**Hand-over after the visit to the utilities' purchasing group**

The group buys for the power and district-heating stations of several public utilities. They clean heat exchanger tubes with high-pressure water lances that two people push by hand. They want a hand-held single lance feeder that one operator holds against a tube while it runs the lance in and draws it back. The framework tender is for 120 a year.

**What it must do**
- Push or pull the lance with 150 N, and feed at 700 mm/s on 6.3 bar air. It must still move 150 N at 3 bar.
- Feed at least 6 m.
- Take their lances: 11 to 15 mm outside, rated 3,000 bar, with end fittings up to 20 mm, without nicking or crushing them. The first set is for 11 mm lances with 15 mm fittings, in 1 inch tubes of 21 to 23 mm bore.

**Site**
- Outdoors, wet and dirty. No electrics are allowed. Each air hose gives 450 l/min through a G1/4 quick coupling.
- It gets put down on gratings and must stand on its own.
- Rigid part no longer than 1,350 mm; no more than 14 kg without the lance.
- The nose must bear 50 N from any side.

**Safety**
- The tender cites EN 1829-1. The buyer adds that hands stay 600 mm from the tube mouth, that feed stops on release, and that the nozzle can never come back out toward the operator.

**Service and price**
- Station fitters must change wear parts with hand tools.
- The price ceiling is about €7,500, so we need to build it for €3,500.

We have our own sheet metal, machining, welding and assembly shops. Regular suppliers cover castings, forgings, extrusions, plastic and rubber moulding, printed parts, gears, springs, heat treatment and coatings.

The designer's answer:

## What the lance asks for

The lance is a wet hose and can only be held by friction. I take 0.15 between wet lance and rubber. A 90° groove presses its flanks 1.41 times as hard as the clamp. With a groove above and below, 150 N needs 150 / (2 × 1.41 × 0.15) = 355 N of clamping.

Other cases:
- a stalled motor
- 50 N across the nose
- a 20 mm fitting that must pass the grip before an 11 mm lance is held

## Moving 6 m of hose from a short box

| Option | At the brief's limits | Verdict |
|---|---|---|
| Reciprocating gripper | A 300 mm stroke regrips 20 times in 6 m; the pauses cost the 700 mm/s | out |
| One pair of grooved rollers | All 355 N on one short nip of the hose | out: crushing |
| One driven track, free rollers opposite | Only one groove drives, so 710 N of clamping | out |
| Two driven tracks | 355 N, shared by four or five pairs of blocks, or three as the bare links pass | chosen |

A purpose-made moulded belt would need its own tooling. The cost aim decides for catalogue 06B-1 roller chain with tabs, carrying screwed-on blocks. Each loop has 50 links and 24 blocks; the connecting link stays bare, so the track opens there.

## Letting a 20 mm fitting through

Rails lift the working runs 6.2 mm above the sprockets, so the blocks grip between the shafts and stand apart at them. With 14-tooth sprockets, about 20 mm is open at a block's middle. Sixteen teeth, with the same blocks, would leave about 16 mm.

Both tracks are kept in step by two module 2 gears of 45 teeth, 90 mm apart. With 40 teeth the groove's rounded root would fall 0.5 mm below the chain's tabs. The upper shoe rises 13 mm for the fitting and rocks under a round yoke, so a fitting that lifts one end doesn't jam it.

## Clamping without loading the frame

Two tie rods rise from the lower support. Knobs on them press two springs down on the yoke. Each spring gives 22.4 N/mm × 10.5 mm = 235 N, together 470 N. That holds 2 × 1.41 × 0.15 × 470 = 200 N. The force closes through rods and supports, so the frame plates don't carry it.

The yoke can sink 4.5 mm as the blocks wear, and the knobs can follow it to a stop.

## Torque and speed

One turn feeds 14 × 9.525 = 133 mm, a lever of 21.2 mm.

- Lance: 150 N × 0.0212 m = 3.2 N m.
- Track drag: about 130 N, an estimate, or 2.8 N m. With gear losses the total is 6.3 N m.
- Motor: a bought 200 W reversible vane motor, 9.5 N m rated, 19 N m at stall, 400 rpm free.
- Speed at 150 N: 400 × (1 − 6.3/19) = 267 rpm, or 595 mm/s.

At stall each chain pulls 9.5 / 0.0212 = 450 N. An idler takes up to twice that on two 6001 bearings, 450 N each, against a static rating of about 2 kN. The drive square sees 16 × 19,000 / (π × 9.5³) = 113 MPa in shear, taken on its inscribed circle. 303 yields at about 0.58 × 205 = 119 MPa, so little is spare at a stall, and the square's fatigue has to be worked out before release.

The motor lies across the box and is also the grip. Laid along the box it would need a bevel pair and a separate grip with a linkage to the valve.

## Keeping hands and nozzle apart

A 25 × 1.5 guide tube puts the nose 707 mm ahead of the box. With 50 N sideways, the weakest section is the first pair of water ports: 50 × 592 / 415 mm³ = 71 MPa before the holes' stress concentration. With it, their edges see about 3.5 times the plain tube's 48 MPa, or 168 MPa, against 205 MPa at yield for 304.

A split catcher ring of 12.5 mm bore passes the 11 mm lance and stops the 15 mm fitting. If the blocks held on until the motor stalled, about 765 N would remain after drag; on 36 mm² of seat that is 21 MPa. A stopper clamped on the lance ends the way out. A bent tube guard shields the throttle lever.

## What the main pieces are made of

At 120 a year a cast body would need patterns and the same bored seats. The cost aim favours flat blanks and bar work. Only the blocks, 5,760 a year, earn a mould.

| Pieces | Material | Process and what it asks |
|---|---|---|
| Frame plates | 6061, 8 mm | laser; bearing seats and pilots in one set-up |
| Slides, supports, socket blocks | 6061 | milled, with rounded inner corners |
| Shafts, sprockets, yoke, tie rods, knobs, coupling | 303 | turned; flats, teeth and key seats milled, square broached |
| Gears, track rails, catcher | 420 | hobbed, milled or turned, then hardened |
| Friction blocks | TPU on 304 backs | moulded round the back; 2° draft |
| Cover | 304, 1 mm | laser and brake; one side welded on, as our brake can't fold so deep a channel |
| Foot plate; tray and strip | 304; 5052 | laser; brake for foot and tray |
| End plates | HDPE | milled; steel sleeves take the screws' clamping |
| Guide tube, splash sleeve, nose | 304 | sawn or turned |
| Front socket, tube nut | 303 | turned |
| Rear socket, hose fittings, motor flange, grip tube | 6061 | turned |
| Guide bushes, return rail | acetal | turned, milled |
| Clamp springs | spring steel 301 | coiled, ends ground, preset |

Bought: motor, chains, bearings, keys, latches, handle, strap, safety hose, air plug and fasteners.

## Air, water and the trailing lance

Air passes plug, grip tube, throttle and reversing spool, and leaves beneath the motor. The lance enters through a braided safety hose. Return water leaves by the ports, and a splash sleeve turns it forward. The tray has drain slots.

## Building it, and changing a track

1. Fit sprockets and bearings to the shafts, and blocks to the open chains.
2. Lay the left plate flat, stand supports, spacers and shafts in it, and close it with the right plate.
3. Lead the tracks round and close them at their bare links.
4. Fit gears and clamp; set the upper slides with the shoe down on its stop, so the chain never carries the springs.
5. Add end plates, sockets, motor, grip, tray and foot, then the cover on two toggle latches. The machine hangs from its handle by them, so a sprung catch locks each lever shut; without it a knock could open one.
6. Thread the lance, close the catcher round it and screw on the guide tube. Prove with the water off that the fitting can't pass.

For service the cover lifts off. The lower track opens through the frame's windows, the upper one over its top.

## Check against the brief

| Target | Verdict |
|---|---|
| 150 N each way | Met by calculation: grip 200 N, motor 9.5 against 6.3 N m; wet friction to be tested |
| 700 mm/s at 6.3 bar | About 750 running light; **missed** at 150 N, with 595. That speed takes 315 rpm, so the motor must be a faster one, with the same 19 N m at stall and 315 / (1 − 6.3/19) = 471 rpm free; that leaves nothing to spare, so the guessed track drag must be measured first |
| 150 N at 3 bar | To be tested; about 9 N m at stall against 6.3 |
| 450 l/min | To be tested; about 380 estimated, but 380 × 471 / 400 = 447 with the faster motor, so measure that before buying it |
| 6 m feed | Met; the tracks are endless |
| 11 to 15 mm lances | The clamp opens far enough, but a 15 mm lance bears on the very edges of the grooves, so its grip is to be tested; catcher, stopper and nose change with the size, and only the 11 mm set exists |
| 20 mm fittings | **Missed** by about 1 mm: block corners narrow the way to about 19 mm as they swing past, so the rubber must yield, which is to be tested. The blocks' ends must be bevelled to clear 20 mm; how far, against the grip this costs, has to be worked out |
| 21 to 23 mm tube bores | Met; the cone enters 2 to 7 mm |
| No damage to lances | To be tested |
| 14 kg | To be weighed: budget 11.1 kg, but the pieces add up to nearer 12.5 kg, and the faster motor and the handle valve with its air line add to that |
| 1,350 mm rigid length | Met: 1,211 mm, hose ferrule included |
| 50 N at the nose | Guide tube met by calculation; in the front joint M5 screws would be at the limit of their friction when the push comes on the slant, so they are M6, which clamps 20.1 / 14.2 = 1.4 times as hard; to be tested |
| Hands 600 mm away | **Missed**: hands on grip and handle are about 695 mm away, from inside the guard, but nothing bars a hand from the guide tube. The carry handle must get a second hold-to-run valve in series with the throttle, so that the lance feeds only with both hands there; its air line must part from the lift-off cover at a coupling that no site hose fits, or the valve could be bypassed. Which valve passes the motor's air without starving it at 3 bar, and how the line runs from handle to grip, has to be worked out |
| Stop on release, nozzle held | Release cuts the air, but there is no brake, so run-on is to be tested; nozzle held by the catcher, proved at each set-up |
| EN 1829-1 | Assessment to be done |
| Stands alone; outdoor, wet use | To be tested; foot plate, stainless bearings, no electrics; the bearings must be ordered with seals, which the model doesn't call for yet |
| Hand-tool service | Met by layout for the tracks, but each block has two screws; the bearings are pressed onto their shafts and need a puller |
| €3,500 | Not costed; catalogue chain, flat blanks and a single moulded piece serve it |

Weak spots still open: there is no slip clutch or end valve, so the blocks rub at each end of the stroke until the operator lets go. Unless a test shows that the lance bears this unharmed, an end valve must be added. Speed is set at the air supply's regulator, as the tool has no speed valve; whether the stations' hoses have a regulator must be asked of the buyer.

The model that follows doesn't have the faster motor, the bevels, the handle valve or the sealed bearings yet. I won't release it until all four are in.

design.py (build123d, millimetres) builds the pieces and their assembly, and ends with product, the parts list, where each made piece names the folder of its shop programs. Its other words: bodies: what moves as one, the first standing still; joins: how the copies of a body hold; joints: a tree, each at 0 in the pose drawn; after: joints that move first; holds_by: the pair that keeps a setting, or hand, or load; stops: copies that meet at the end of a range; couples: gears, screws, belts and cables; followers: pushed along until they touch; springs: their two ends; cables: drawn only; order: each copy with the way it comes from, and how far; show: about six seconds of the product at work; comes_out: pulls right out; carries: the load of its use; yearly: how many are made in a year; spec: the ratings, loads, sizes and flows of such a product; drives: what moves each axis; tools: tool points with their payload; unit: two parts of one bought reducer or screw. Part 1 of 3:

FILE: design.py
"""Hand-held single lance feeder: an air motor and two chain tracks push a high-pressure lance through a guide tube."""
import math

from build123d import *


SIDES = (-1, 1)
ON_BASE = (Align.CENTER, Align.CENTER, Align.MIN)
PITCHES = {3: 0.5, 4: 0.7, 5: 0.8, 6: 1, 8: 1.25}
CLEARANCE = {3: 3.4, 4: 4.5, 5: 5.5, 6: 6.6, 8: 8.4}
FINE = 1.5  # pitch of all large threads
PIPE_D, PIPE_PITCH, PIPE_CORE = 13.16, 1.337, 11.8  # G1/4 to ISO 228

# Box: the front plate's face is y = 0, and the lance runs toward -y
BOX_W, BOX_L, BOX_H = 110, 340, 215
FOOT_T = 3
TOP_Z = FOOT_T + BOX_H
LANCE_Z = 106
WALL, RETURN, LUG, LEDGE = 11, 30, 26, 19  # depths from an end plate's face
LUG_TOP, LEDGE_W, LEDGE_H, POCKET_R = 80, 40, 9, 5.5
BROW_R, EDGE_R = 6, 2
TIE_Y, TIE_ZS = 18, (30, 72)  # side screws
TIE_SEAT_X, LIMITER_D = 41, 11  # the side screws clamp steel sleeves, which pin the plastic
EAR, EAR_TOP, EAR_CUT, SLOT_H, SLOT_END, SLOT_DEPTH = 2, 50, 10, 10, -27, 8
NOTCH_X, NOTCH_TOP, NOTCH_R = 46, 60, 6.5
JACK_ACCESS = 10
HOOK_HOLE_D, HOOK_HOLE_DEPTH, HOOK_HOLE_Z = 5, 4, 6.5  # a pin spanner tightens the rear socket and the hose tail from beneath
DOG_D, DOG_HOLE, SHORT_DOG, LONG_DOG = 2.5, 2.6, 1, 2  # points of M4 set screws to ISO 4028
DOG_WAYS = [Vector(0, -1, 0).rotate(Axis.Z, side * 45) for side in SIDES]  # a pair of them, from beneath

# Cover, tray and foot
COVER_W, COVER_T, COVER_PLAY, COVER_HEM, BEND_R = 100, 1, 0.3, 4, 1.5
COVER_L = BOX_L - 2 * (WALL + COVER_PLAY)
TAB_W, TAB_H, RELIEF_W, RELIEF_L = 16, 6, 1.5, 4
MOTOR_SLOT_W, KNOCKOUT_Z, KNOCKOUT_R, SLIT_W, SLIT_ANGLE = 44, 31, 55, 2.5, 43
KNOB_HOLE = 20
STRIP_W, STRIP_T = 30, 3
LEDGE_TOP = TOP_Z - COVER_T - STRIP_T
SEAM = 12  # no punch reaches into so deep a channel, so the motor's side is welded on below the fold and dressed flush
TRAY_W, TRAY_L, TRAY_T, TRAY_H = 97, 286, 1.5, 16
TONGUES = ((88, 45), (56, 36))  # width and height, on the gears' side and on the motor's
DRAIN_L, DRAIN_W, DRAIN_YS = 24, 6, range(215, 300, 20)
TRAY_SCREW_YS, FOOT_SCREW_YS = (62, 300), (109, 198)
FOOT_FRONT, FOOT_HALF, LOBE_X, LOBE_Y, LOBE_R = -45, 46, -17, 54, 104
FOOT_REAR, SINK_HOLE, SINK_D = 208, 5, 9
REST_X, REST_W, REST_H = 128, 42, 47

# Chain tracks
PITCH, LINKS, SPROCKET_TEETH = 9.525, 50, 14  # ISO 606 06B-1
ROLLER_D, ROLLER_W, PLATE_H, OUTER_X = 6.35, 5.72, 8.2, 4.3
PIN_D, INNER_T, PIN_END, LINK_CLIP_T = 3.28, 1.3, 6.8, 0.5  # the connecting link's pins stand out for its spring clip
PLATFORM, K1_T, K1_L, K1_X, K1_HOLE, BLOCK_SCREW_X = 6.5, 1, 8, 13.5, 3.5, 9.5  # the bent tabs of the K1 attachment
PITCH_R = PITCH / (2 * math.sin(math.pi / SPROCKET_TEETH))
RUN_LINKS = (LINKS - SPROCKET_TEETH) // 2
CONNECTING = RUN_LINKS + SPROCKET_TEETH // 2 + RUN_LINKS // 2  # the connecting link, here in the middle of the return run
LIFT, RAMP_LINKS = 6.2, 4  # the rails raise the working runs into the lance; between the sprockets about 20 stay open for its fitting at a block's middle, but only about 19 as the corners swing past
RAMP_PITCH = math.sqrt(PITCH ** 2 - (LIFT / RAMP_LINKS) ** 2)
SLACK = 2 * RAMP_LINKS * (PITCH - RAMP_PITCH)  # hangs in the lower return run
CROWN_LIFT, CROWN_R, CROWN_LINKS = 14, 150, 6  # the return rail carries the upper return run, clear of yoke and shoe
IDLER_TURNS = (0, 5.5)  # degrees: the upper idler is rolled forward on its chain, which frees 2.4 of it; the shoe's whole drop takes 2.1
MODULE, GEAR_TEETH, BACKLASH, ROOT_R = 2, 45, 0.15, 0.5
SHAFT_GAP = MODULE * GEAR_TEETH
LOW_Z, HIGH_Z = LANCE_Z - SHAFT_GAP / 2, LANCE_Z + SHAFT_GAP / 2
SHAFT_ZS = (LOW_Z, HIGH_Z)
DRIVE_Y = 86
IDLER_Y = DRIVE_Y + RUN_LINKS * PITCH - SLACK
IDLER_YS = [IDLER_Y - PITCH_R * math.sin(math.radians(turn)) for turn in IDLER_TURNS]
CLAMP_Y = (DRIVE_Y + IDLER_Y) / 2
CROWN_Y = CLAMP_Y + IDLER_YS[1] - IDLER_Y  # the middle of the upper return run
FEED_PER_TURN = SPROCKET_TEETH * PITCH
LANCE_D, LANCE_BORE, SQUEEZE = 11, 6, 0.1
FITTING_MAX = 20  # lances of 11 to 15 go in fitting first, and this is the largest
WAY_D = FITTING_MAX + 1
LANCE_H = SHAFT_GAP / 2 - PITCH_R - LIFT - PLATFORM  # over the chain's tabs
SHOE_DROP = 4.5  # follows 1.6 of wear on the grooves' flanks, and stops the smallest lance short of the steel backs
BLOCK_W, BLOCK_L, BLOCK_GAP, BLOCK_DRAFT, VEE_R = 30, 15, SHOE_DROP + 0.2, 2, 3
BLOCK_H, VEE_Z = LANCE_H - BLOCK_GAP / 2, LANCE_H - (LANCE_D / 2 - SQUEEZE) * math.sqrt(2)
BLOCK_WRAP, TAB_PLAY, TIP_ROOM = 1.2, 0.2, 4  # under the back, round the chain's tabs, and over the screws
BACK_W, BACK_L, BACK_T, BACK_KEY = 26, 12, 2.5, 5
SPROCKET_D, SPROCKET_W, SEAT_R, HUB_D, HUB_END, HUB_NOSE_D, SET_SCREW_Z = 47, 5.2, 3.25, 28, 14, 17, 9
GEAR_W, GEAR_WEB, GEAR_RIM_D, GEAR_HUB_D, GEAR_HUB_L = 8, 3, 75, 20, 19
GEAR_HOLE_D, GEAR_HOLE_R, GEAR_HOLES, WEB_R = 18, 24, 6, 1
GEAR_TIP_D = MODULE * (GEAR_TEETH + 2)

# Inner frame
FRAME_X, FRAME_T, FRAME_TOP, FRAME_NOSE_TOP = 18, 8, 181, 134
FRAME_OUT = FRAME_X + FRAME_T
FRAME_MID = FRAME_X + FRAME_T / 2
FRAME_BOTTOM = FOOT_T + TRAY_T
FRAME_END = WALL + 0.5  # the cut edges stay clear of the end plates
WINDOWS = [(31, 57, 14, 98), (31, 47, 105, 125), (67, 104, 14, 34), (66, 111, 90, 128), (125, 152, 90, 128), (114, 139, 14, 82), (108, 137, 136, 168), (152, 191, 14, 48),
           (160, 184, 81, 127), (205, 225, 14, 82), (205, 225, 136, 173), (192, 310, 93, 119), (233, 292, 14, 30)]  # y0, y1, z0, z1
WINDOW_R = 5
BEARING_D, BEARING_W, JOURNAL_D, SEAT_DEPTH, LIP_D = 28, 8, 12, 6, 24  # 6001
SEAT_D, LEAD_IN = BEARING_D + 0.02, 0.5  # H7: the outer rings slide in, and only the turning inner rings are pressed
SHAFT_D, STUB_D, END_FLOAT, STUB_X, STUB_END, GEAR_END = 14, 10, 0.3, 24.5, 40, 46.5
BEARING_X = FRAME_X + SEAT_DEPTH - BEARING_W - END_FLOAT / 2
SHAFT_COLLAR_D, SHAFT_COLLAR_L = 18, 3  # sets the sprocket in line with the rail
HUB_NOSE_END = BEARING_X - 0.1
SQUARE, SQUARE_X = 9.5, 25.5  # 3/8 inch drive to ISO 1174
HUB_PLAY, COUPLING_PLAY = 0.02, 0.1  # the coupling floats, and takes up the motor's offset
CLIP_D, CLIP_T, CLIP_GROOVE = 8, 1, 1.05  # DIN 6799
SPROCKET_KEY, STUB_KEY = (5, 16), (3, 18)  # DIN 6885 A, width and length
KEY_SINK, KEY_RISE = {3: 1.8, 5: 3}, {3: 1.4, 5: 2.3}  # keyway depths in shaft and hub
SPROCKET_KEY_X, STUB_KEY_X = 6, 34
CLIP_X = STUB_X + GEAR_HUB_L + 0.1
COUPLING_D, COUPLING_L = 19, 31
SLIDE_H, SLIDE_FRONT, SLIDE_REAR, SLIDE_PLAY, SLIDE_TRAVEL = 36, 20, 37, 0.2, 3
STRAP_L, STRAP_H, STRAP_T, SLIDE_SCREW_Z, SLIDE_WINDOW_END = 34, 58, 4, 23.5, 312  # the slide's outer flange
LAND_T, LAND_W = 7.5, 50  # milled on the outer face and measured from the inner one, so the plate's rolled thickness doesn't enter the idlers' end float
SLIDE_OUT = FRAME_X + LAND_T + STRAP_T
SPACER_D, PILOT_D, PILOT_L, PILOT_DEPTH = 13, 9, 4, 4.5  # the spacers' pilots set the frame plates in line
CROSS_H, CROSS_T, CROSS_SCREW_Z = 50, 18, 19  # socket block
SUPPORT_L, SUPPORT_W, SUPPORT_T, SUPPORT_RISE, ARM_L, ARM_W, PAD_PLAY = 102, 16, 14, 6, 90, 18, 0.2
PAD_Y, PAD_W, RAIL_SCREW_Y, RAIL_RECESS = 26, 12, 42, (8, 6.5)
YOKE_D, YOKE_L, YOKE_NECK_D, YOKE_NECK_L, YOKE_FLAT, YOKE_FLAT_X, YOKE_PLAY = 16, 92, 10, 23, 0, 27, 0.2  # the springs' flats lie on its axis
SADDLE_D, SADDLE_L, SADDLE_W, SADDLE_SINK = YOKE_NECK_D + 0.1, 22, 20, 3
YOKE_Z = HIGH_Z - SUPPORT_RISE + SUPPORT_T / 2 - SADDLE_SINK
SHOE_LIFT = math.ceil((FITTING_MAX - LANCE_D) * math.sqrt(2))  # opens the grooves for the largest fitting
SHOE_ROCK = 7  # degrees as it rides up on a fitting
RAIL_H = PITCH_R + LIFT - ROLLER_D / 2 - SUPPORT_T / 2 - SUPPORT_RISE
RAIL_L, RIB_W, RIB_LEAD, RIB_END_R, RAIL_BOSS_D, RAIL_BOSS_H = 108, 5, 6, 12, 10, 9
CROWN_TOP, CROWN_Z = HIGH_Z + PITCH_R + CROWN_LIFT - ROLLER_D / 2, 174.5  # the return rail's top, and its screws
CROWN_L, CROWN_FOOT, CROWN_END_R, CROWN_SCREW_Y, CROWN_BOSS_D, CROWN_BORE = 68, 5.5, 5, 18, 10, 5.2
RUN_OUT = 1.6  # under those screws' heads the frame's thread is drilled away
STANDOFF_D, STANDOFF_L, STANDOFF_HEX = 8, COVER_W / 2 - COVER_T - COVER_PLAY - FRAME_OUT, 3
STANDOFF_STUD, STANDOFF_RELIEF = FRAME_T - 0.2, (3.8, 1.6)  # its M5 end, and the relief's root and width
STANDOFFS = [*[(DRIVE_Y + side * 32, LANCE_Z) for side in SIDES], (135, 175)]  # on both sides of the gears' mesh, and behind the upper gear
EDGE_THREAD, JACK_THREAD, SIDE_THREAD, RAIL_THREAD = 9, 13.5, 10, 5.7  # depths
TIES = [(y, z) for y in (TIE_Y, BOX_L - TIE_Y) for z in TIE_ZS]
CROSS_Y = WALL + CROSS_T / 2
CROSS_SCREWS = [(y, LANCE_Z + side * CROSS_SCREW_Z) for y in (CROSS_Y, BOX_L - CROSS_Y) for side in SIDES]
SUPPORT_SCREWS = [(CLAMP_Y + side * PAD_Y, LOW_Z + SUPPORT_RISE) for side in SIDES]
CROWN_SCREWS = [(CROWN_Y + side * CROWN_SCREW_Y, CROWN_Z) for side in SIDES]
SLIDE_SCREWS = [(IDLER_Y, z + side * SLIDE_SCREW_Z) for z in SHAFT_ZS for side in SIDES]
SLIDE_WINDOWS = [(IDLER_Y - SLIDE_FRONT - SLIDE_TRAVEL - 1, SLIDE_WINDOW_END, z - SLIDE_H / 2, z + SLIDE_H / 2) for z in SHAFT_ZS]
YOKE_SLOT = (CLAMP_Y - (YOKE_D + YOKE_PLAY) / 2, CLAMP_Y + (YOKE_D + YOKE_PLAY) / 2, YOKE_Z - YOKE_D / 2 - SHOE_DROP, YOKE_Z + YOKE_D / 2 + SHOE_LIFT, (YOKE_D + YOKE_PLAY) / 2)

# Clamp
KNOB_X, KNOB_D, KNOB_HEAD, KNOB_SHANK_D, KNOB_TOP, KNOB_HEX = 36.5, 16, 12, 14, 237, 6
KNOB_THREAD, KNOB_CORE, KNOB_TRAVEL, HEX_DEPTH = 34.5, 36.4, SHOE_DROP, 5  # the knobs follow the shoe as the blocks wear
SPRING_D, SPRING_WIRE, SPRING_COILS, SPRING_FITTED, SPRING_FREE = 18.5, 3, 8.5, 45, 55.5  # 470 N from both; ground flat and preset, they bear the knobs' stop over the largest lance
SPRING_Z = YOKE_Z + YOKE_FLAT
WASHER_T = {5: 1, 8: 1.6}
KNOB_Z = SPRING_Z + SPRING_FITTED + WASHER_T[8]
KNOB_L = KNOB_TOP - KNOB_Z
ROD_D, ROD_TOP, ROD_FOOT, ROD_HEX = 10, 225, 25, 4
ROD_HOLE, ROD_FOOT_HOLE = ROD_D + 0.5, 8.1
ROD_Z = LOW_Z + SUPPORT_RISE + SUPPORT_T / 2
ROD_SHANK, ROD_L = SPRING_Z + SPRING_FITTED - KNOB_TRAVEL - ROD_Z, ROD_TOP - ROD_Z
ROD_THREAD_END, ROD_FOOT_THREAD_END = ROD_SHANK + 2, 3 - SUPPORT_T

# Air motor: its own z runs along +x from the barrel's shoulder
MOTOR_X, MOTOR_D, BARREL_D, BARREL_L, MOTOR_L = 74, 40, 39, 69, 174
MOTOR_NECK_L, MOTOR_NECK_D, MOTOR_NECK_ACROSS = 11, 36, 33
REVERSE_BOSS_D, THROTTLE_BOSS_D, SPINE_W = 25, 22, 12
RIDGE_D, RIDGE_H, RIDGE_Z, NICK_W = 20, 1.3, 84, 2.5
BOSS_D, BOSS_L = 24, 7  # round the inlet
NOSE_D, NOSE_L, STAGE_RATIO = 32, 16, 6
FLANGE_D, FLANGE_T, FLANGE_PCD, FLANGE_PILOT = 64, 6, 51, 1.5
FLANGE_L = MOTOR_X - FRAME_OUT - 1  # the motor is turned half a turn in or out, until its lever lies to the front
PINCH_W, PINCH_L, PINCH_REACH, PINCH_SCREW, PINCH_SLIT, PINCH_SLIT_L = 26, 18, 29.5, 22.5, 3, 30  # the lug that then clamps its thread
PINCH_Z = FLANGE_L - PINCH_L / 2
NOSE_THREAD_END = MOTOR_X - FRAME_OUT - NOSE_L - 2
FLANGE_HOLES = [tuple(place.position)[:2] for place in PolarLocations(FLANGE_PCD / 2, 4, 45).local_locations]
FLANGE_SCREWS = [(DRIVE_Y + u, LOW_Z + v) for u, v in FLANGE_HOLES]
REVERSE_Z, THROTTLE_Z, PIVOT_Z, PIVOT_X, LEVER_ANGLE, LEVER_L = 121, 146, 170, -21.5, 24, 102
LEVER_T, LEVER_PAD_W, LEVER_PAD_L, LEVER_PAD_T = 1.6, 10, 36, 1.2
LEVER_TRAVEL, LEVER_BACK = 12, 2.5  # degrees, and from its pivot to the face that presses the pin
PIN_REACH = -PIVOT_X + (PIVOT_Z - THROTTLE_Z) * math.tan(math.radians(LEVER_ANGLE)) + (LEVER_BACK - 3) / math.cos(math.radians(LEVER_ANGLE))
SPOOL_D, SPOOL_STROKE = 9, 6
ROTOR_D, ROTOR_Z, ROTOR_L, VANES, VANE_T, VANE_H, ECCENTRIC = 24, 77, 31, 5, 2, 8.5, 2.5
VANE_PLAY, VENT_X = 0.2, 13  # the reversing spool opens the idle port to one of two vents underneath
ROTOR_BEARING_ZS = (ROTOR_Z - 5.5, ROTOR_Z + ROTOR_L + 0.5)
RING_GEAR_D, OUTPUT_D, PORT_BORE, EXHAUST_ZS = 32, 12, 4, (88, 96, 104)
SUN_D = RING_GEAR_D / (STAGE_RATIO - 1)
GRIP_SOCKET, GRIP_SCREW_Z = BOSS_L - 0.2, 4  # the boss bottoms in it
GRIP_X = MOTOR_X + MOTOR_L + BOSS_L - GRIP_SOCKET
GRIP_D, GRIP_L, GRIP_FLANGE = 40, 85, 8
GRIP_CORE_D, GRIP_SPIGOT_D, GRIP_ACROSS, GRIP_FLAT_L = 30, 24, 22, 10  # the spigot has spanner flats, and a face for the bonded seal to ISO 1179
GRIP_BORE = GRIP_CORE_D - 2  # stretched over a knurl
NIPPLE_L, NIPPLE_BORE, PLUG_BORE = 11, 8, 7.2
O_RING, O_RECESS = (17, 2), (21.2, 1.5)  # bore and cord; diameter and depth
COLLAR_D, COLLAR_L, COLLAR_SOCKET = 34, 16, 3
COLLAR_X = GRIP_X + GRIP_FLANGE + GRIP_L
GRIP_END = GRIP_FLANGE + GRIP_L + COLLAR_L + 0.2
SEAL_T = 2
GUARD_D, GUARD_WALL, GUARD_R, GUARD_REACH, GUARD_DROOP, GUARD_LEG = 11, 1.5, 22, 97, 7.5, 36
GUARD_X = COLLAR_X + COLLAR_L / 2
GUARD_RUN = GUARD_X - NOTCH_X - GUARD_D / 2
GUARD_SCREW, GUARD_PLUG_L = 68, 13  # from the motor's axis
GUARD_PLUG_D = GUARD_D - 2 * GUARD_WALL - 0.1
GUARD_PLUG_SCREW = GUARD_SCREW + GUARD_LEG - GUARD_REACH
GUARD_START = COLLAR_D / 2 - COLLAR_SOCKET
GUARD_PLACE = Location((GUARD_X, DRIVE_Y, LOW_Z), (GUARD_DROOP, 0, 0))
GUARD_FIXING = tuple((GUARD_PLACE * Pos(0, -GUARD_SCREW, 0)).position)[1:]
STOPPER_D, STOPPER_L, STOPPER_BAND, STOPPER_END_D, STOPPER_GAP = 38, 44, 10, 17, 1.5
STOPPER_SCREW, STOPPER_SCREW_Z, STOPPER_SEAT, STOPPER_RECESS, STOPPER_X, STOPPER_TURN = 12, 6, 7, 9.5, 304, 96

# Guide tube: sizes forward of the front plate
REACH, TUBE_D, TUBE_WALL, TUBE_START = 700, 25, 1.5, 7
SOCKET_D, SOCKET_FLANGE, SOCKET_END, NUT_THREAD = 50, 11.5, 31, 36
HOOK_NOTCHES, HOOK_NOTCH_D, HOOK_NOTCH_Z = 12, 6, 7  # a hook spanner tightens the socket
SPIGOT_D, SPIGOT_L, NECK_D, NECK_HOLE = 30, 29.5, 35, 36
SPIGOT_RELIEF, NUT_RELIEF, FINE_RELIEF = 27.7, 33.7, 3  # roots and width
BUSH_D, BUSH_BORE, BUSH_HEAD_D, BUSH_HEAD = 23.5, FITTING_MAX + 0.5, 27, 20
BUSH_NECK_D, BUSH_NECK, BUSH_BARB_D, BUSH_BARB = BUSH_D - 0.1, 9, BUSH_D + 0.6, 3
BARB_ROOM = (BUSH_D + 1, BUSH_NECK - SPIGOT_L - 0.3, BUSH_NECK - SPIGOT_L + 3.7)  # diameter, from and to
CATCHER_T, CATCHER_BORE, SLIP = 12, LANCE_D + 1.5, 0.2  # each size of lance has its own ring
CATCHER_BELL, CATCHER_BLEND = 4, 1.5  # radii from the bore to its rear face, and to its seat
RING_D, RING_AT, RING_L = 33, 35, 6  # the tube's collar
NUT_AT, NUT_L, NUT_BORE, NUT_THREAD_L = 13, 36, 28, 21
NUT_FLOOR = RING_AT + RING_L - NUT_AT
CAP_AT, CAP_L, CAP_R, SLEEVE_D, SLEEVE_WALL, SLEEVE_L = 87, 20, 10, 48.3, 1.2, 94
CAP_SPIGOT, PORT_D, PORTS_AT = 5, 6, range(115, 180, 12)
TIP_COLLAR_D, TIP_COLLAR_L, TIP_ROOT_D, TIP_ROOT_L, TIP_END_D, TIP_L = 38, 11, 30, 23, 20, 46
TIP_SOCKET, TIP_BORE, TIP_LEAD, TIP_MOUTH_D, TIP_FLARE = 20, 16.5, 8, 19, 4
TIP_AT = TUBE_START + REACH - TIP_L
TUBE_L = TIP_AT + TIP_SOCKET - TUBE_START
TIP_SCREW_Z = TIP_COLLAR_L / 2
LANCE_L, FITTING_D, FITTING_L, FITTING_LEAD, NOZZLE_D, NOZZLE_L, FEED = 500, 15, 32, 1.5, 14, 24, 6000
FITTING_AT = TUBE_START - (WAY_D - FITTING_D) / 2 - FITTING_LEAD  # its chamfer lies in the catcher's seat

# Safety hose
REAR_L, TAIL_CONE, HOSE_D, HOSE_BORE, BARB_L, FERRULE_D, ENTRY_D, ENTRY_L, ENTRY_R = 120, 14, 40, 33, 30, 43, 48, 8, 5
BARB_D, RIB_ROOT_D, RIB_LAND, RIB_ZS = 34, 32.4, 2, (8, 15, 22)
FLARE_D, FLARE_L = 29, 10  # no edge in a barb scrapes the lance
TAIL_THREAD, TAIL_THREAD_L, TAIL_BORE, FUNNEL_D, FUNNEL_Z = 45, 12, 26, 25, 5
TAIL_RELIEF = 42.5  # root
TAIL_THREAD_END = REAR_L - TAIL_THREAD_L - 1
HOSE_Y = BOX_L + REAR_L + TAIL_CONE
HOSE_HEADING, HOSE_DIP = 60, 25
HOSE_WAY = Vector(0, 1, 0).rotate(Axis.X, -HOSE_DIP).rotate(Axis.Z, HOSE_HEADING)
HOSE_END = Vector(-194, 1063, ENTRY_D / 2 * math.cos(math.radians(HOSE_DIP)) + (ENTRY_L - 2) * math.sin(math.radians(HOSE_DIP)))
HOSE_COURSE = [(0, HOSE_Y + BARB_L + 5, LANCE_Z), (-9, 690, 101), (-20, 800, 87), (-44, 897, 73), (-92, 982, 67), tuple(HOSE_END - HOSE_WAY * (BARB_L + 2))]

# Handle, latches and strap
HANDLE_Y, HANDLE_PITCH, BAR_D, BAR_H = 163, 228, 20, 49
POST_W, POST_H, POST_FOOT, POST_HEAD, POST_CHIN, POST_EYE, POST_FLOOR = 29, 62, 25, 51, 35, 12, 24
BAR_SEAT, POST_RECESS = 16, 13.5  # the recess keeps the eye bolt's nut from turning
BAR_L = HANDLE_PITCH - 2 * (POST_HEAD - POST_EYE - BAR_SEAT)
EYE_H, EYE_R, EYE_WIRE = 66, 8, 5
EYE_SHANK = 14.5  # below the cover's top
LATCH_Z, LATCH_SCREW_X, LATCH_BASE_T, LOOP_X, LOOP_WIRE = 187, 15, 1.5, 11, 3
LOOP_DRAW = 1.5  # the sprung loop is so much shorter when free
INSERT_D, INSERT_FLANGE_D, INSERT_FLANGE_T = 8, 12, 1.5
LATCH_PIVOT, LOOP_PIN = (-4.5, 12), (-8, 4)  # the loop's pull passes 2 inside the pivot, so the lever stays shut
WEBBING_W, WEBBING_T, DEE_R, DEE_H, DEE_WIRE, HOOK_WIRE, HOOK_L = 44, 2, 25, 23, 4, 3.5, 40
DEES = [((56, 50, 245), (10, 4, 0), (-1, 1, 6)), ((55, 284, 242), (10, -2, -2), (-1, -2, 6))]  # bar's middle, along it, toward the arch
HOOKS = [((5, 56, 287), (10, -3, -8), (3, 8, 2)), ((5, 287, 284), (10, -2, -6), (3, 8, 0))]  # large eye's middle, along, across
STRAP_COURSE = [((78, 58, 205), (10, 4, 0)), ((104, 76, 150), (10, 3, 0)), ((140, 112, 80), (10, 2, 0)), ((163, 141, 22), (10, 1, 0)), ((168, 180, 5), (10, 2, 0)),
                ((148, 240, 5), (10, 4, 0)), ((116, 305, 14), (10, 3, 0)), ((96, 326, 75), (10, -3, -1)), ((82, 306, 150), (10, -6, -2)), ((74, 293, 203), (10, -5, -2))]
PAD_PLACE = Location((169, 212), 24)


def path(*corners, close=False):
    """A wire through corners (x, y, z); a fourth size rounds the corner."""
    points, ends = [Vector(c[:3]) for c in corners], []
    for k, (here, corner) in enumerate(zip(points, corners)):
        if len(corner) < 4:
            ends.append([here])
            continue
        back, on = (points[k - 1] - here).normalized(), (points[(k + 1) % len(points)] - here).normalized()
        half, radius = math.radians(back.get_angle(on)) / 2, corner[3]
        ends.append([here + back * radius / math.tan(half), here + (back + on).normalized() * radius * (1 / math.sin(half) - 1), here + on * radius / math.tan(half)])
    edges = []
    for k, end in enumerate(ends):
        if len(end) == 3:
            edges.append(Edge.make_three_point_arc(*end))
        if (close or k + 1 < len(ends)) and (ends[(k + 1) % len(ends)][0] - end[-1]).length > 1e-6:
            edges.append(Edge.make_line(end[-1], ends[(k + 1) % len(ends)][0]))
    return Wire(edges)


def outline(*corners, on=Plane.XY):
    """A face through corners (u, v) of a plane; a third size rounds the corner."""
    return on * Face(path(*[(u, v, 0, *radius) for u, v, *radius in corners], close=True))


def window(u0, u1, v0, v1, radius=0, on=Plane.XY):
    return outline(*[(*corner, radius) if radius else corner for corner in ((u0, v0), (u1, v0), (u1, v1), (u0, v1))], on=on)


def half_section(*corners):
    """Half of a turned piece, through corners (diameter, z); a third size chamfers the corner."""
    points, cut = [Vector(d / 2, z) for d, z, *_ in corners], []
    for k, (here, corner) in enumerate(zip(points, corners)):
        beside = (points[k - 1], points[(k + 1) % len(points)])
        cut += [here + (p - here).normalized() * corner[2] for p in beside] if len(corner) == 3 else [here]
    return outline(*[(p.X, p.Y) for p in cut], on=Plane.XZ)


def facing(at, way, across=None):
    """A place whose z points along way."""
    return Location(Plane(at, x_dir=across, z_dir=way))


def lying(at, along, toward):
    """A place whose x points along, and whose y leans toward."""
    return facing(at, Vector(along).cross(Vector(toward)), along)


def hole(at, way, d, depth):
    """Cuts a hole in the part that is being built."""
    add(Solid.make_cylinder(d / 2, depth, Plane(at, z_dir=way)), mode=Mode.SUBTRACT)


def tapped(at, way, size, depth):
    """A blind thread, drilled three pitches deeper."""
    hole(at, way, size, depth)
    hole(at, way, core(size), depth + 3 * PITCHES[size])


def core(size):
    return round(size - PITCHES[size] + 0.01, 1)


def bent(course, d, bore=0):
    """Round wire, tube or hose along a course."""
    with BuildPart() as part:
        with BuildSketch(Plane(course @ 0, z_dir=course % 0)):
            Circle(d / 2)
            if bore:
                Circle(bore / 2, mode=Mode.SUBTRACT)
        sweep(path=course, clean=False)
    return part.part


def ring(outer, inner, length, edge=0):
    with BuildPart() as part:
        Cylinder(outer / 2, length, align=ON_BASE)
        Cylinder(inner / 2, length, align=ON_BASE, mode=Mode.SUBTRACT)
        if edge:
            chamfer(part.edges().filter_by(GeomType.CIRCLE), edge)
    return part.part


def keyway(d, key, start, length):
    """Cuts a hub's keyway toward +x."""
    extrude(window(0, d / 2 + KEY_RISE[key], -key / 2, key / 2, on=Plane.XY.offset(start)), length, dir=(0, 0, 1), mode=Mode.SUBTRACT)


def barb(start, way):
    """Corners of a hose barb with three ribs, from its root round its tip into the bore."""
    ribs = [corner for z in RIB_ZS for corner in ((RIB_ROOT_D, z - RIB_LAND), (RIB_ROOT_D, z), (BARB_D, z), (BARB_D, z + 1))]
    return [(d, start + way * z) for d, z in [(BARB_D, 0), (BARB_D, 2), *ribs, (HOSE_BORE - 2, BARB_L), (FLARE_D, BARB_L), (TAIL_BORE, BARB_L - FLARE_L)]]


# ---- Housing

def end_plate(front):
    """Outer face at y = 0. The returns lap the cover, the lugs straddle the frame and the ledge carries the cover's strip."""
    half, inside, gap = BOX_W / 2, COVER_W / 2 + COVER_PLAY, FRAME_OUT + 0.1
    with BuildPart() as part:
        extrude(outline((-half, 0, EDGE_R), (half, 0, EDGE_R), (half, RETURN), (-half, RETURN)), TOP_Z, dir=(0, 0, 1))
        if front:
            extrude(outline((-half - EAR, 0, EDGE_R), (0, 0), (0, RETURN), (-half - EAR, RETURN)), EAR_TOP, dir=(0, 0, 1))
        extrude(outline((0, FOOT_T, BROW_R), (RETURN, FOOT_T), (RETURN, TOP_Z), (0, TOP_Z, BROW_R), on=Plane.YZ), BOX_W, both=True, mode=Mode.INTERSECT)
        floor = Plane.XZ.offset(-WALL)
        extrude(window(-inside, inside, 0, TOP_Z, on=Plane.XZ.offset(-LUG)), RETURN, dir=(0, 1, 0), mode=Mode.SUBTRACT)
        extrude(outline((-gap, 0), (gap, 0), (gap, LUG_TOP), (inside, LUG_TOP, POCKET_R), (inside, TOP_Z), (-inside, TOP_Z), (-inside, LUG_TOP, POCKET_R), (-gap, LUG_TOP), on=floor),
                RETURN, dir=(0, 1, 0), mode=Mode.SUBTRACT)
        extrude(window(-LEDGE_W / 2, LEDGE_W / 2, LEDGE_TOP - LEDGE_H, LEDGE_TOP, 2, on=floor), LEDGE - WALL, dir=(0, 1, 0))
        hole((0, 0, LANCE_Z), (0, 1, 0), NECK_HOLE, WALL)
        for side in SIDES:
            hole((side * LATCH_SCREW_X, 0, LATCH_Z), (0, 1, 0), INSERT_D, WALL)
            for z in TIE_ZS:
                hole((0, TIE_Y, z), (side, 0, 0), LIMITER_D + SLIP, BOX_W)
        if front:
            extrude(window(-BOX_W, SLOT_END, EAR_TOP, EAR_TOP + SLOT_H, SLOT_H / 2, on=Plane.XZ), SLOT_DEPTH, dir=(0, 1, 0), mode=Mode.SUBTRACT)
            extrude(window(NOTCH_X, BOX_W, -BOX_W, NOTCH_TOP, NOTCH_R, on=Plane.XZ), RETURN, dir=(0, 1, 0), mode=Mode.SUBTRACT)
            extrude(outline((-half - EAR, FOOT_T), (EAR_CUT - half - EAR, FOOT_T), (-half - EAR, FOOT_T + EAR_CUT), on=Plane.XZ), RETURN, dir=(0, 1, 0), mode=Mode.SUBTRACT)
            hole((0, *GUARD_FIXING), (1, 0, 0), LIMITER_D + SLIP, BOX_W)
        else:
            for x in (-FRAME_MID, FRAME_MID):  # a key reaches the jack screws through these
                for z in SHAFT_ZS:
                    hole((x, 0, z), (0, 1, 0), JACK_ACCESS, RETURN)
    return part.part


def make_front_plate():
    return end_plate(True)


def make_rear_plate():
    return end_plate(False)


def make_latch_insert():
    """Knurled, and pressed into an end plate from inside. The latch's screw clamps its base on steel, and the flange keeps the insert in"""
    with BuildPart() as part:
        revolve(half_section((4, -INSERT_FLANGE_T), (INSERT_FLANGE_D, -INSERT_FLANGE_T, 0.3), (INSERT_FLANGE_D, 0), (INSERT_D + 0.08, 0), (INSERT_D + 0.08, WALL, 0.5), (4, WALL)))
    return part.part


def channel(width, height, t):
    """Corners of a bent channel that stands on v = 0; a negative height hangs from it."""
    half, up = width / 2, math.copysign(t, height)
    return [(-half, height), (-half, 0, BEND_R + t), (half, 0, BEND_R + t), (half, height), (half - t, height), (half - t, up, BEND_R), (t - half, up, BEND_R), (t - half, height)]


def cover_wall(side):
    """A side of the cover below the seam: x runs along the box from its middle, and y up from the top face."""
    end, hem, drive = COVER_L / 2, COVER_HEM - TOP_Z, DRIVE_Y - BOX_L / 2
    a, b, axis = drive - MOTOR_SLOT_W / 2, drive + MOTOR_SLOT_W / 2, LOW_Z - TOP_Z
    with BuildSketch() as sketch:
        add(window(-end, end, hem, -SEAM))
        for way in SIDES:
            add(window(way * (BOX_L / 2 - LUG - 0.5), way * BOX_L, 2 * hem, LUG_TOP + POCKET_R + 1 - TOP_Z, 2), mode=Mode.SUBTRACT)  # clears the lugs
        if side > 0:
            add(window(a, b, 2 * hem, axis + MOTOR_SLOT_W / 2, MOTOR_SLOT_W / 2), mode=Mode.SUBTRACT)
        else:
            below = window(a, b, 2 * hem, axis) - Pos(drive, KNOCKOUT_Z + KNOCKOUT_R - TOP_Z) * Circle(KNOCKOUT_R, mode=Mode.PRIVATE)
            add([below, window(b - SLIT_W, b, 2 * hem, axis)], mode=Mode.SUBTRACT)
            with BuildLine(mode=Mode.PRIVATE) as slit:  # it follows the motor slot's arch
                CenterArc((drive, axis), (MOTOR_SLOT_W - SLIT_W) / 2, 0, SLIT_ANGLE)
            SlotArc(slit.wire(), SLIT_W, mode=Mode.SUBTRACT)
            fillet(sketch.vertices().filter_by_position(Axis.Y, KNOCKOUT_Z + 1 - TOP_Z, axis - 5), 1.5)
    return sketch.sketch


def make_cover():
    """Origin in the middle of the top face."""
    end = COVER_L / 2
    with BuildPart() as part:
        extrude(outline(*channel(COVER_W, -SEAM, COVER_T), on=Plane.XZ), end, both=True)
        extrude(Plane.YZ.offset(-COVER_W / 2) * cover_wall(-1), COVER_T, dir=(1, 0, 0))
        for way in SIDES:
            root, edge = way * (end - BEND_R - COVER_T), way * end
            extrude(window(-TAB_W / 2, TAB_W / 2, root, edge), COVER_T, both=True, mode=Mode.SUBTRACT)
            for side in SIDES:
                extrude(window(side * TAB_W / 2, side * (TAB_W / 2 + RELIEF_W), way * (end - RELIEF_L), way * BOX_L, RELIEF_W / 2), COVER_T, both=True, mode=Mode.SUBTRACT)
            inner = edge - way * COVER_T  # the latch loop drops behind this tab
            extrude(outline((root, 0), (inner, 0, BEND_R), (inner, TAB_H), (edge, TAB_H), (edge, -COVER_T, BEND_R + COVER_T), (root, -COVER_T), on=Plane.YZ), TAB_W / 2, both=True)
            hole((way * KNOB_X, CLAMP_Y - BOX_L / 2, 0), (0, 0, -1), KNOB_HOLE, COVER_T)
            hole((0, HANDLE_Y - BOX_L / 2 + way * HANDLE_PITCH / 2, 0), (0, 0, -1), CLEARANCE[8], COVER_T)
        fillet(part.edges().filter_by(Axis.Y).group_by(Axis.Z)[-1], 2)
    return part.part


def make_cover_side():
    with BuildPart() as part:
        extrude(cover_wall(1), COVER_T, dir=(0, 0, 1))
    return part.part


def make_cover_strip():
    """Under the cover's top, it takes the machine's weight from the latches to the handle's bolts"""
    with BuildPart() as part:
        with BuildSketch():
            RectangleRounded(STRIP_W, COVER_L - 1, 3)
            with Locations(*[(0, HANDLE_Y - BOX_L / 2 + way * HANDLE_PITCH / 2) for way in SIDES]):
                Circle(CLEARANCE[8] / 2, mode=Mode.SUBTRACT)
        extrude(amount=STRIP_T)
    return part.part


def make_bottom_tray():
    """Keeps fingers out and lets water drain; its tongues shut the cover's cut-outs, over the lower gear and under the motor"""
    front, rear = (BOX_L - TRAY_L) / 2, (BOX_L + TRAY_L) / 2
    with BuildPart() as part:
        extrude(outline(*channel(TRAY_W, TRAY_H, TRAY_T), on=Plane.XZ.offset(-front)), rear - front, dir=(0, 1, 0))
        extrude(window(0.5 - FRAME_OUT, FRAME_OUT - 0.5, WALL + 1, BOX_L - WALL - 1, 2), TRAY_T, dir=(0, 0, 1))
        for side, (wide, high) in zip(SIDES, TONGUES):
            a, b = DRIVE_Y - wide / 2, DRIVE_Y + wide / 2
            extrude(outline((a, TRAY_H), (b, TRAY_H), (b, high, 4), (a, high, 4), on=Plane.YZ.offset(side * TRAY_W / 2)), TRAY_T, dir=(-side, 0, 0))
        with BuildSketch():
            with Locations(*[(0, y) for y in DRAIN_YS]):
                SlotOverall(DRAIN_L, DRAIN_W)
            with Locations(*[(side * FRAME_MID, y) for side in SIDES for y in TRAY_SCREW_YS + FOOT_SCREW_YS]):
                Circle(CLEARANCE[4] / 2)
        extrude(amount=TRAY_T, mode=Mode.SUBTRACT)
    return part.part


def make_foot_plate():
    """The round lobe steadies the box, and the upturned arm cradles the motor."""
    a, b, root = DRIVE_Y - REST_W / 2, DRIVE_Y + REST_W / 2, REST_X - 2 * FOOT_T
    with BuildPart() as part:
        with BuildSketch():
            with Locations((LOBE_X, LOBE_Y)):
                Circle(LOBE_R)
            add(window(-BOX_L, -FOOT_HALF, FOOT_FRONT, BOX_L), mode=Mode.INTERSECT)
            add(outline((-FOOT_HALF, FOOT_FRONT), (FOOT_HALF, FOOT_FRONT, 5), (FOOT_HALF, a, 5), (root, a), (root, b), (FOOT_HALF, b, 5), (FOOT_HALF, FOOT_REAR, 5), (-FOOT_HALF, FOOT_REAR, 5)))
            with Locations(*[(side * FRAME_MID, TRAY_SCREW_YS[0]) for side in SIDES]):  # room for the tray's screw heads
                Circle(5, mode=Mode.SUBTRACT)
        extrude(amount=FOOT_T)
        extrude(outline((root, 0), (REST_X, 0, 2 * FOOT_T), (REST_X, REST_H), (REST_X - FOOT_T, REST_H), (REST_X - FOOT_T, FOOT_T, FOOT_T), (root, FOOT_T), on=Plane.XZ.offset(-a)), REST_W, dir=(0, 1, 0))
        fillet(part.edges().filter_by(Axis.X).group_by(Axis.Z)[-1], 4)
        hole((root, DRIVE_Y, LOW_Z), (1, 0, 0), BARREL_D + 1, 2 * FOOT_T)
        with Locations(*[facing((side * FRAME_MID, y, 0), (0, 0, -1)) for side in SIDES for y in FOOT_SCREW_YS]):
            CounterSinkHole(SINK_HOLE / 2, SINK_D / 2, FOOT_T, 90)
    return part.part


# ---- Inner frame, all of it

def frame_blank():
    """The flat shape of both frame plates: x runs along the box and y up."""
    with BuildSketch() as sketch:
        add(outline((FRAME_END, FRAME_BOTTOM, 2), (BOX_L - FRAME_END, FRAME_BOTTOM, 2), (BOX_L - FRAME_END, FRAME_TOP, 5), (DRIVE_Y - 20, FRAME_TOP, 10), (DRIVE_Y - 32, FRAME_NOSE_TOP, 8),
                    (FRAME_END, FRAME_NOSE_TOP, 5)))
        add([window(*sizes, WINDOW_R) for sizes in WINDOWS], mode=Mode.SUBTRACT)
        with Locations((CLAMP_Y, LOW_Z + SUPPORT_RISE)):
            RectangleRounded(ARM_W + 2, SUPPORT_T + 2, 2, mode=Mode.SUBTRACT)
    return sketch.sketch


def frame_threads(side):
    return SLIDE_SCREWS + CROWN_SCREWS + ([*FLANGE_SCREWS, GUARD_FIXING] if side > 0 else STANDOFFS)


def frame_plate(side):
    with BuildPart() as part:
        with BuildSketch():
            add(frame_blank())
            add([*[window(*sizes, WINDOW_R) for sizes in SLIDE_WINDOWS], window(*YOKE_SLOT)], mode=Mode.SUBTRACT)
            for d, places in ((CLEARANCE[6], CROSS_SCREWS), (CLEARANCE[5], SUPPORT_SCREWS), (5, frame_threads(side))):
                with Locations(*places):
                    Circle(d / 2, mode=Mode.SUBTRACT)
        extrude(amount=FRAME_T, dir=(0, 0, 1))
        inner = 0 if side > 0 else FRAME_T
        extrude(window(IDLER_Y - LAND_W / 2, IDLER_Y + LAND_W / 2, 0, TOP_Z, on=Plane.XY.offset(inner + side * LAND_T)), FRAME_T, dir=(0, 0, side), mode=Mode.SUBTRACT)
        for z in SHAFT_ZS:
            with Locations(facing((DRIVE_Y, z, inner), (0, 0, side))):
                add(seat(SEAT_D, SEAT_DEPTH, LIP_D, FRAME_T), mode=Mode.SUBTRACT)
            hole((SLIDE_WINDOW_END, z, FRAME_T / 2), (1, 0, 0), CLEARANCE[5], BOX_L)
        for y, z in TIES:
            with Locations(facing((y, z, inner), (0, 0, side))):
                add(seat(PILOT_D, PILOT_DEPTH, CLEARANCE[6], FRAME_T), mode=Mode.SUBTRACT)
        for y, z in CROWN_SCREWS:
            hole((y, z, FRAME_T - inner), (0, 0, -side), CLEARANCE[5], RUN_OUT)
        for y in TRAY_SCREW_YS + FOOT_SCREW_YS:
            tapped((y, FRAME_BOTTOM, FRAME_T / 2), (0, 1, 0), 4, EDGE_THREAD)
    return part.part


def seat(d, depth, lip, through):
    """The room of a bored seat with a lead-in, and of the smaller hole behind it."""
    with BuildPart() as part:
        revolve(half_section((0, 0), (d + 2 * LEAD_IN, 0), (d, LEAD_IN), (d, depth), (lip, depth), (lip, through), (0, through)))
    return part.part


def make_left_frame_plate():
    return frame_plate(-1)


def make_right_frame_plate():
    return frame_plate(1)


def make_tension_slide():
    """The tongue runs in the frame plate's window; the flange outside is clamped through two slots. The upper pair is set with the shoe down on its stop, so the chain never carries the springs."""
    high = (SLIDE_H - SLIDE_PLAY) / 2
    with BuildPart() as part:
        extrude(window(-SLIDE_FRONT, SLIDE_REAR, -high, high, WINDOW_R), LAND_T, dir=(0, 0, 1))
        with BuildSketch(Plane.XY.offset(LAND_T)):
            RectangleRounded(STRAP_L, STRAP_H, 5)
            with GridLocations(0, 2 * SLIDE_SCREW_Z, 1, 2):
                SlotCenterToCenter(2 * SLIDE_TRAVEL, CLEARANCE[5], mode=Mode.SUBTRACT)
        extrude(amount=STRAP_T)
        add(seat(SEAT_D, SEAT_DEPTH, LIP_D, LAND_T + STRAP_T), mode=Mode.SUBTRACT)
        tapped((SLIDE_REAR, 0, FRAME_T / 2), (-1, 0, 0), 5, JACK_THREAD)
    return part.part


def make_spacer():
    with BuildPart() as part:
        half = [(SPACER_D, FRAME_X, 0.3), (PILOT_D - 0.06, FRAME_X), (PILOT_D - 0.06, FRAME_X + PILOT_L, 0.4), (6, FRAME_X + PILOT_L)]
        revolve(half_section(*[(d, -z, *chamfer) for d, z, *chamfer in reversed(half)], *half))
    return part.part


def make_socket_block():
    """Ties the frame plates together and takes the guide tube's bending."""
    with BuildPart() as part:
        with BuildSketch():
            RectangleRounded(2 * FRAME_X, CROSS_H, 1)
            Circle(SPIGOT_D / 2, mode=Mode.SUBTRACT)
        extrude(amount=CROSS_T)
        for side in SIDES:
            for y in (-CROSS_SCREW_Z, CROSS_SCREW_Z):
                tapped((side * FRAME_X, y, CROSS_T / 2), (-side, 0, 0), 6, SIDE_THREAD)
    return part.part


def support(middle, end):
    """A beam along y under a rail, z toward the lance, with a cross piece in the middle and two pads on each side."""
    beam, r = SUPPORT_W / 2, 4.5
    pad = [(beam, PAD_Y - PAD_W / 2, r), (end, PAD_Y - PAD_W / 2, 1), (end, PAD_Y + PAD_W / 2, 1), (beam, PAD_Y + PAD_W / 2, r)]
    quarter = [*middle, *pad, (beam, SUPPORT_L / 2, 2)]
    half = quarter + [(-x, y, r) for x, y, r in reversed(quarter)]
    with BuildPart() as part:
        extrude(outline(*half, *[(-x, -y, r) for x, y, r in half]), SUPPORT_T / 2, both=True)
        for side in SIDES:
            for d, depth in ((CLEARANCE[4], SUPPORT_T), RAIL_RECESS):
                hole((0, side * RAIL_SCREW_Y, -SUPPORT_T / 2), (0, 0, 1), d, depth)
    return part.part


def make_lower_support():
    """Its arms hold the tie rods, and its pads are screwed to the frame plates."""
    with BuildPart() as part:
        add(support([(ARM_L / 2, ARM_W / 2, 4.5), (SUPPORT_W / 2, ARM_W / 2, 4.5)], FRAME_X))
        for side in SIDES:
            hole((side * KNOB_X, 0, -SUPPORT_T / 2), (0, 0, 1), ROD_FOOT_HOLE, SUPPORT_T)
            for y in (-PAD_Y, PAD_Y):
                tapped((side * FRAME_X, y, 0), (-side, 0, 0), 5, SIDE_THREAD)
    return part.part

def make_upper_support():
    """It rocks under the yoke, so a fitting that lifts one end can't cock it in a guide; its pads slide between the frame plates."""
    r, floor, slope = SADDLE_D / 2, SADDLE_SINK - SUPPORT_T / 2 + SADDLE_D / 2, (SADDLE_L - SUPPORT_W) / 2
    with BuildPart() as part:
        add(support([(SADDLE_L / 2, SADDLE_W / 2 - slope, 1), (SUPPORT_W / 2, SADDLE_W / 2, 4.5)], FRAME_X - PAD_PLAY))
        extrude(window(-r, r, -2 * SUPPORT_T, floor, r, on=Plane.YZ), SADDLE_L, both=True, mode=Mode.SUBTRACT)
    return part.part


def yoke_blank():
    half = [(YOKE_NECK_D, YOKE_NECK_L / 2), (YOKE_D, YOKE_NECK_L / 2), (YOKE_D, YOKE_L / 2, 0.5), (0, YOKE_L / 2)]
    with BuildPart() as part:
        revolve(half_section(*[(d, -z, *chamfer) for d, z, *chamfer in reversed(half)], *half))
    return part.part


def make_clamp_yoke():
    """Round where it slides in the frame plates' slots, so it can't jam. The springs stand on its flats, toward +x, and its neck bears on the shoe."""
    with BuildPart() as part:
        add(yoke_blank())
        for side in SIDES:
            extrude(window(YOKE_FLAT, YOKE_D, -YOKE_D, YOKE_D, on=Plane.XY.offset(side * YOKE_FLAT_X)), YOKE_L, dir=(0, 0, side), mode=Mode.SUBTRACT)
            hole((YOKE_FLAT, 0, side * KNOB_X), (-1, 0, 0), ROD_HOLE, YOKE_D)
    return part.part


def make_track_rail():
    """The chain's rollers run on its hardened and ground edge, with 360 MPa at most, and come onto it over a radius. Two bosses carry its threads."""
    end = RAIL_L / 2
    crest = end - RIB_LEAD
    with BuildPart() as part:
        with BuildSketch() as foot:
            Rectangle(RIB_W, RAIL_L)
            with GridLocations(0, 2 * RAIL_SCREW_Y, 1, 2):
                Circle(RAIL_BOSS_D / 2)
            fillet(foot.vertices().filter_by_position(Axis.Y, 1 - end, end - 1), 4.5)
        extrude(amount=RAIL_BOSS_H)
        with BuildSketch(Plane.YZ):
            add(window(-crest, crest, 0, RAIL_H))
            with Locations(*[(side * crest, RAIL_H - RIB_END_R) for side in SIDES]):
                Circle(RIB_END_R)
            add(window(-end, end, 0, RAIL_H), mode=Mode.INTERSECT)
        extrude(amount=RIB_W / 2, both=True)
        for side in SIDES:
            tapped((0, side * RAIL_SCREW_Y, 0), (0, 0, 1), 4, RAIL_THREAD)
    return part.part


def make_return_rail():
    """The rollers of the upper return run ride on its crown, with 9 N each while the lance is pulled back. It floats between the frame plates on the ends of four screws; x runs along it and y up."""
    with BuildPart() as part:
        with BuildSketch() as blade:
            with Locations((0, CROWN_TOP - CROWN_Z - CROWN_R)):
                Circle(CROWN_R)
            add(window(-CROWN_L / 2, CROWN_L / 2, -CROWN_FOOT, CROWN_L), mode=Mode.INTERSECT)
            fillet(blade.vertices().filter_by(lambda corner: abs(abs(corner.X) - CROWN_L / 2) < 0.01), CROWN_END_R)
        extrude(amount=RIB_W / 2, both=True)
        with GridLocations(2 * CROWN_SCREW_Y, 0, 2, 1):
            Cylinder(CROWN_BOSS_D / 2, 2 * (FRAME_X - PAD_PLAY))
            Hole(CROWN_BORE / 2)
    return part.part


def hexagon_socket(top, across, depth):
    """The room of a key's socket, which is drilled a little deeper."""
    with BuildPart() as part:
        with BuildSketch(Plane.XY.offset(top)):
            RegularPolygon(across / 2, 6, major_radius=False)
        extrude(amount=-depth)
        add(Solid.make_cylinder(across / 2, 1, Plane.XY.offset(top - depth - 1)))
    return part.part


def make_stand_off():
    """Screwed into the left frame plate with thread lock, it keeps the cover's wall off the gears and the shafts' ends."""
    root, wide = STANDOFF_RELIEF
    with BuildPart() as part:
        revolve(half_section((0, -STANDOFF_STUD), (5, -STANDOFF_STUD, 0.6), (5, -wide), (root, -wide), (root, 0), (STANDOFF_D, 0, 0.3), (STANDOFF_D, STANDOFF_L, 1.2), (0, STANDOFF_L)))
        add(hexagon_socket(STANDOFF_L, STANDOFF_HEX, STANDOFF_HEX), mode=Mode.SUBTRACT)
    return part.part


def make_tie_rod():
    """Origin at the lower shoulder. A key holds it while its nut is tightened, and the upper shoulder ends the knob's travel."""
    with BuildPart() as part:
        revolve(half_section((0, -ROD_FOOT), (8, -ROD_FOOT, 1), (8, 0), (ROD_D, 0), (ROD_D, ROD_SHANK), (8, ROD_SHANK), (8, ROD_L, 1), (0, ROD_L)))
        add(hexagon_socket(ROD_L, ROD_HEX, ROD_HEX), mode=Mode.SUBTRACT)
    return part.part


def make_clamp_knob():
    top = KNOB_L
    with BuildPart() as part:
        revolve(half_section((8, 0, 1), (KNOB_SHANK_D, 0, 0.5), (KNOB_SHANK_D, top - KNOB_HEAD), (KNOB_D, top - KNOB_HEAD, 0.5), (KNOB_D, top, 1), (KNOB_HEX, top),
                             (KNOB_HEX, KNOB_CORE), (core(8), KNOB_CORE), (core(8), KNOB_THREAD), (8, KNOB_THREAD)))
        add(hexagon_socket(top, KNOB_HEX, HEX_DEPTH), mode=Mode.SUBTRACT)
    return part.part


def make_clamp_spring():
    return ring(SPRING_D, SPRING_D - 2 * SPRING_WIRE, SPRING_FITTED)


# ---- Shafts, wheels and tracks, all of them

def square_drive(start, length):
    """Cuts the four flats of a drive square."""
    waste = Face(Wire.make_circle(SQUARE), [Wire.make_rect(SQUARE, SQUARE)])
    extrude(Plane.XY.offset(start) * waste, length, dir=(0, 0, 1), mode=Mode.SUBTRACT)


def shaft_blank(gear, motor):
    stub, seat_d, pass_d, face = STUB_D - HUB_PLAY, SHAFT_D - HUB_PLAY, JOURNAL_D - 0.1, SPROCKET_W / 2
    collar = [(seat_d, -face - SHAFT_COLLAR_L), (SHAFT_COLLAR_D, -face - SHAFT_COLLAR_L, 0.3), (SHAFT_COLLAR_D, -face, 0.3), (seat_d, -face)]
    journal = [(seat_d, BEARING_X, 0.3), (JOURNAL_D + 0.01, BEARING_X), (JOURNAL_D + 0.01, STUB_X, 0.3)]
    groove = [(stub, CLIP_X), (CLIP_D, CLIP_X), (CLIP_D, CLIP_X + CLIP_GROOVE), (stub, CLIP_X + CLIP_GROOVE)]
    left = journal + ([(stub, STUB_X), *groove, (stub, GEAR_END, 0.5), (0, GEAR_END)] if gear else [(0, STUB_X)])
    right = [*journal[:2], (JOURNAL_D + 0.01, STUB_X), (pass_d, STUB_X + 0.5), (pass_d, STUB_END, 1), (0, STUB_END)] if motor else [*journal, (0, STUB_X)]
    with BuildPart() as part:
        revolve(half_section(*[(d, -z, *chamfer) for d, z, *chamfer in reversed(left)], *collar, *right))
    return part.part


def shaft(gear, motor):
    """Origin in the middle, keyways toward +x; the gear sits at -z and the motor at +z."""
    with BuildPart() as part:
        add(shaft_blank(gear, motor))
        if motor:
            square_drive(SQUARE_X, STUB_END - SQUARE_X)
        for d, (wide, long), z in keyseats(gear):
            with BuildSketch(Plane.YZ.offset(d / 2 - KEY_SINK[wide])):
                with Locations((0, z)):
                    SlotOverall(long, wide, rotation=90)
            extrude(amount=d, mode=Mode.SUBTRACT)
    return part.part


def keyseats(gear):
    return [(SHAFT_D, SPROCKET_KEY, SPROCKET_KEY_X)] + [(STUB_D, STUB_KEY, -STUB_KEY_X)] * gear


def make_drive_shaft():
    return shaft(True, True)


def make_upper_shaft():
    return shaft(True, False)


def make_idler_shaft():
    return shaft(False, False)


def tooth_gap():
    """The room that a roller sweeps as its link swings off the next one."""
    here = Vector(PITCH_R, 0)
    with BuildSketch() as sketch:
        with BuildLine():
            tips = []
            for side in SIDES:
                beside = here.rotate(Axis.Z, side * 360 / SPROCKET_TEETH)
                arm = (here - beside).normalized() * (PITCH - SEAT_R)
                tips.append([beside + arm.rotate(Axis.Z, side * angle) for angle in (0, 18, 36)])
                ThreePointArc(*tips[-1])
            ThreePointArc(tips[0][0], here - (SEAT_R, 0), tips[1][0])
            Line(tips[0][-1], tips[1][-1])
        make_face()
    return sketch.sketch


def sprocket_blank():
    face = SPROCKET_W / 2
    with BuildPart() as part:
        revolve(half_section((SHAFT_D, -face, 0.5), (SPROCKET_D, -face, 0.8), (SPROCKET_D, face, 0.8), (HUB_D, face), (HUB_D, HUB_END, 0.5), (HUB_NOSE_D, HUB_END),
                             (HUB_NOSE_D, HUB_NOSE_END), (SHAFT_D, HUB_NOSE_END, 0.3)))
    return part.part


def make_sprocket():
    """Shut in between the shaft's collar and the bearing's inner ring."""
    face = SPROCKET_W / 2
    with BuildPart() as part:
        add(sprocket_blank())
        gap = tooth_gap()
        with BuildSketch():
            with PolarLocations(0, SPROCKET_TEETH):
                add(gap)
        extrude(amount=face, both=True, mode=Mode.SUBTRACT)
        keyway(SHAFT_D, SPROCKET_KEY[0], -face, face + HUB_NOSE_END)
        hole((0, 0, SET_SCREW_Z), (1, 0, 0), 4, HUB_D)
    return part.part


def gear_outline():
    """Involute teeth of 20 degrees, the first toward +x."""
    pitch_r, pressure = MODULE * GEAR_TEETH / 2, math.radians(20)
    root, tip = pitch_r - 1.25 * MODULE, pitch_r + MODULE

    def flank(r, side, turn):
        angle = math.acos(pitch_r * math.cos(pressure) / r)
        half = (math.pi * MODULE / 2 - BACKLASH) / (2 * pitch_r) + math.tan(pressure) - pressure - math.tan(angle) + angle
        return Vector(r, 0).rotate(Axis.Z, turn + side * math.degrees(half))

    edges, step = [], 360 / GEAR_TEETH
    for turn in (k * step for k in range(GEAR_TEETH)):
        edges += [Edge.make_three_point_arc(*[flank(r, -1, turn) for r in (root, pitch_r, tip)]),
                  Edge.make_three_point_arc(flank(tip, -1, turn), Vector(tip, 0).rotate(Axis.Z, turn), flank(tip, 1, turn)),
                  Edge.make_three_point_arc(*[flank(r, 1, turn) for r in (tip, pitch_r, root)]),
                  Edge.make_three_point_arc(flank(root, 1, turn), Vector(root, 0).rotate(Axis.Z, turn + step / 2), flank(root, -1, turn + step))]
    teeth = Face(Wire(edges))
    return teeth.fillet_2d(ROOT_R, [corner for corner in teeth.vertices() if Vector(corner).length < root + 0.01])


def gear_blank():
    with BuildPart() as part:
        revolve(half_section((STUB_D, 0, 0.3), (GEAR_TIP_D, 0), (GEAR_TIP_D, GEAR_W), (GEAR_RIM_D, GEAR_W), (GEAR_RIM_D, GEAR_WEB), (GEAR_HUB_D, GEAR_WEB), (GEAR_HUB_D, GEAR_HUB_L, 0.5), (STUB_D, GEAR_HUB_L, 0.3)))
        fillet(part.edges().filter_by(GeomType.CIRCLE).filter_by_position(Axis.Z, GEAR_WEB - 0.1, GEAR_WEB + 0.1), WEB_R)
    return part.part
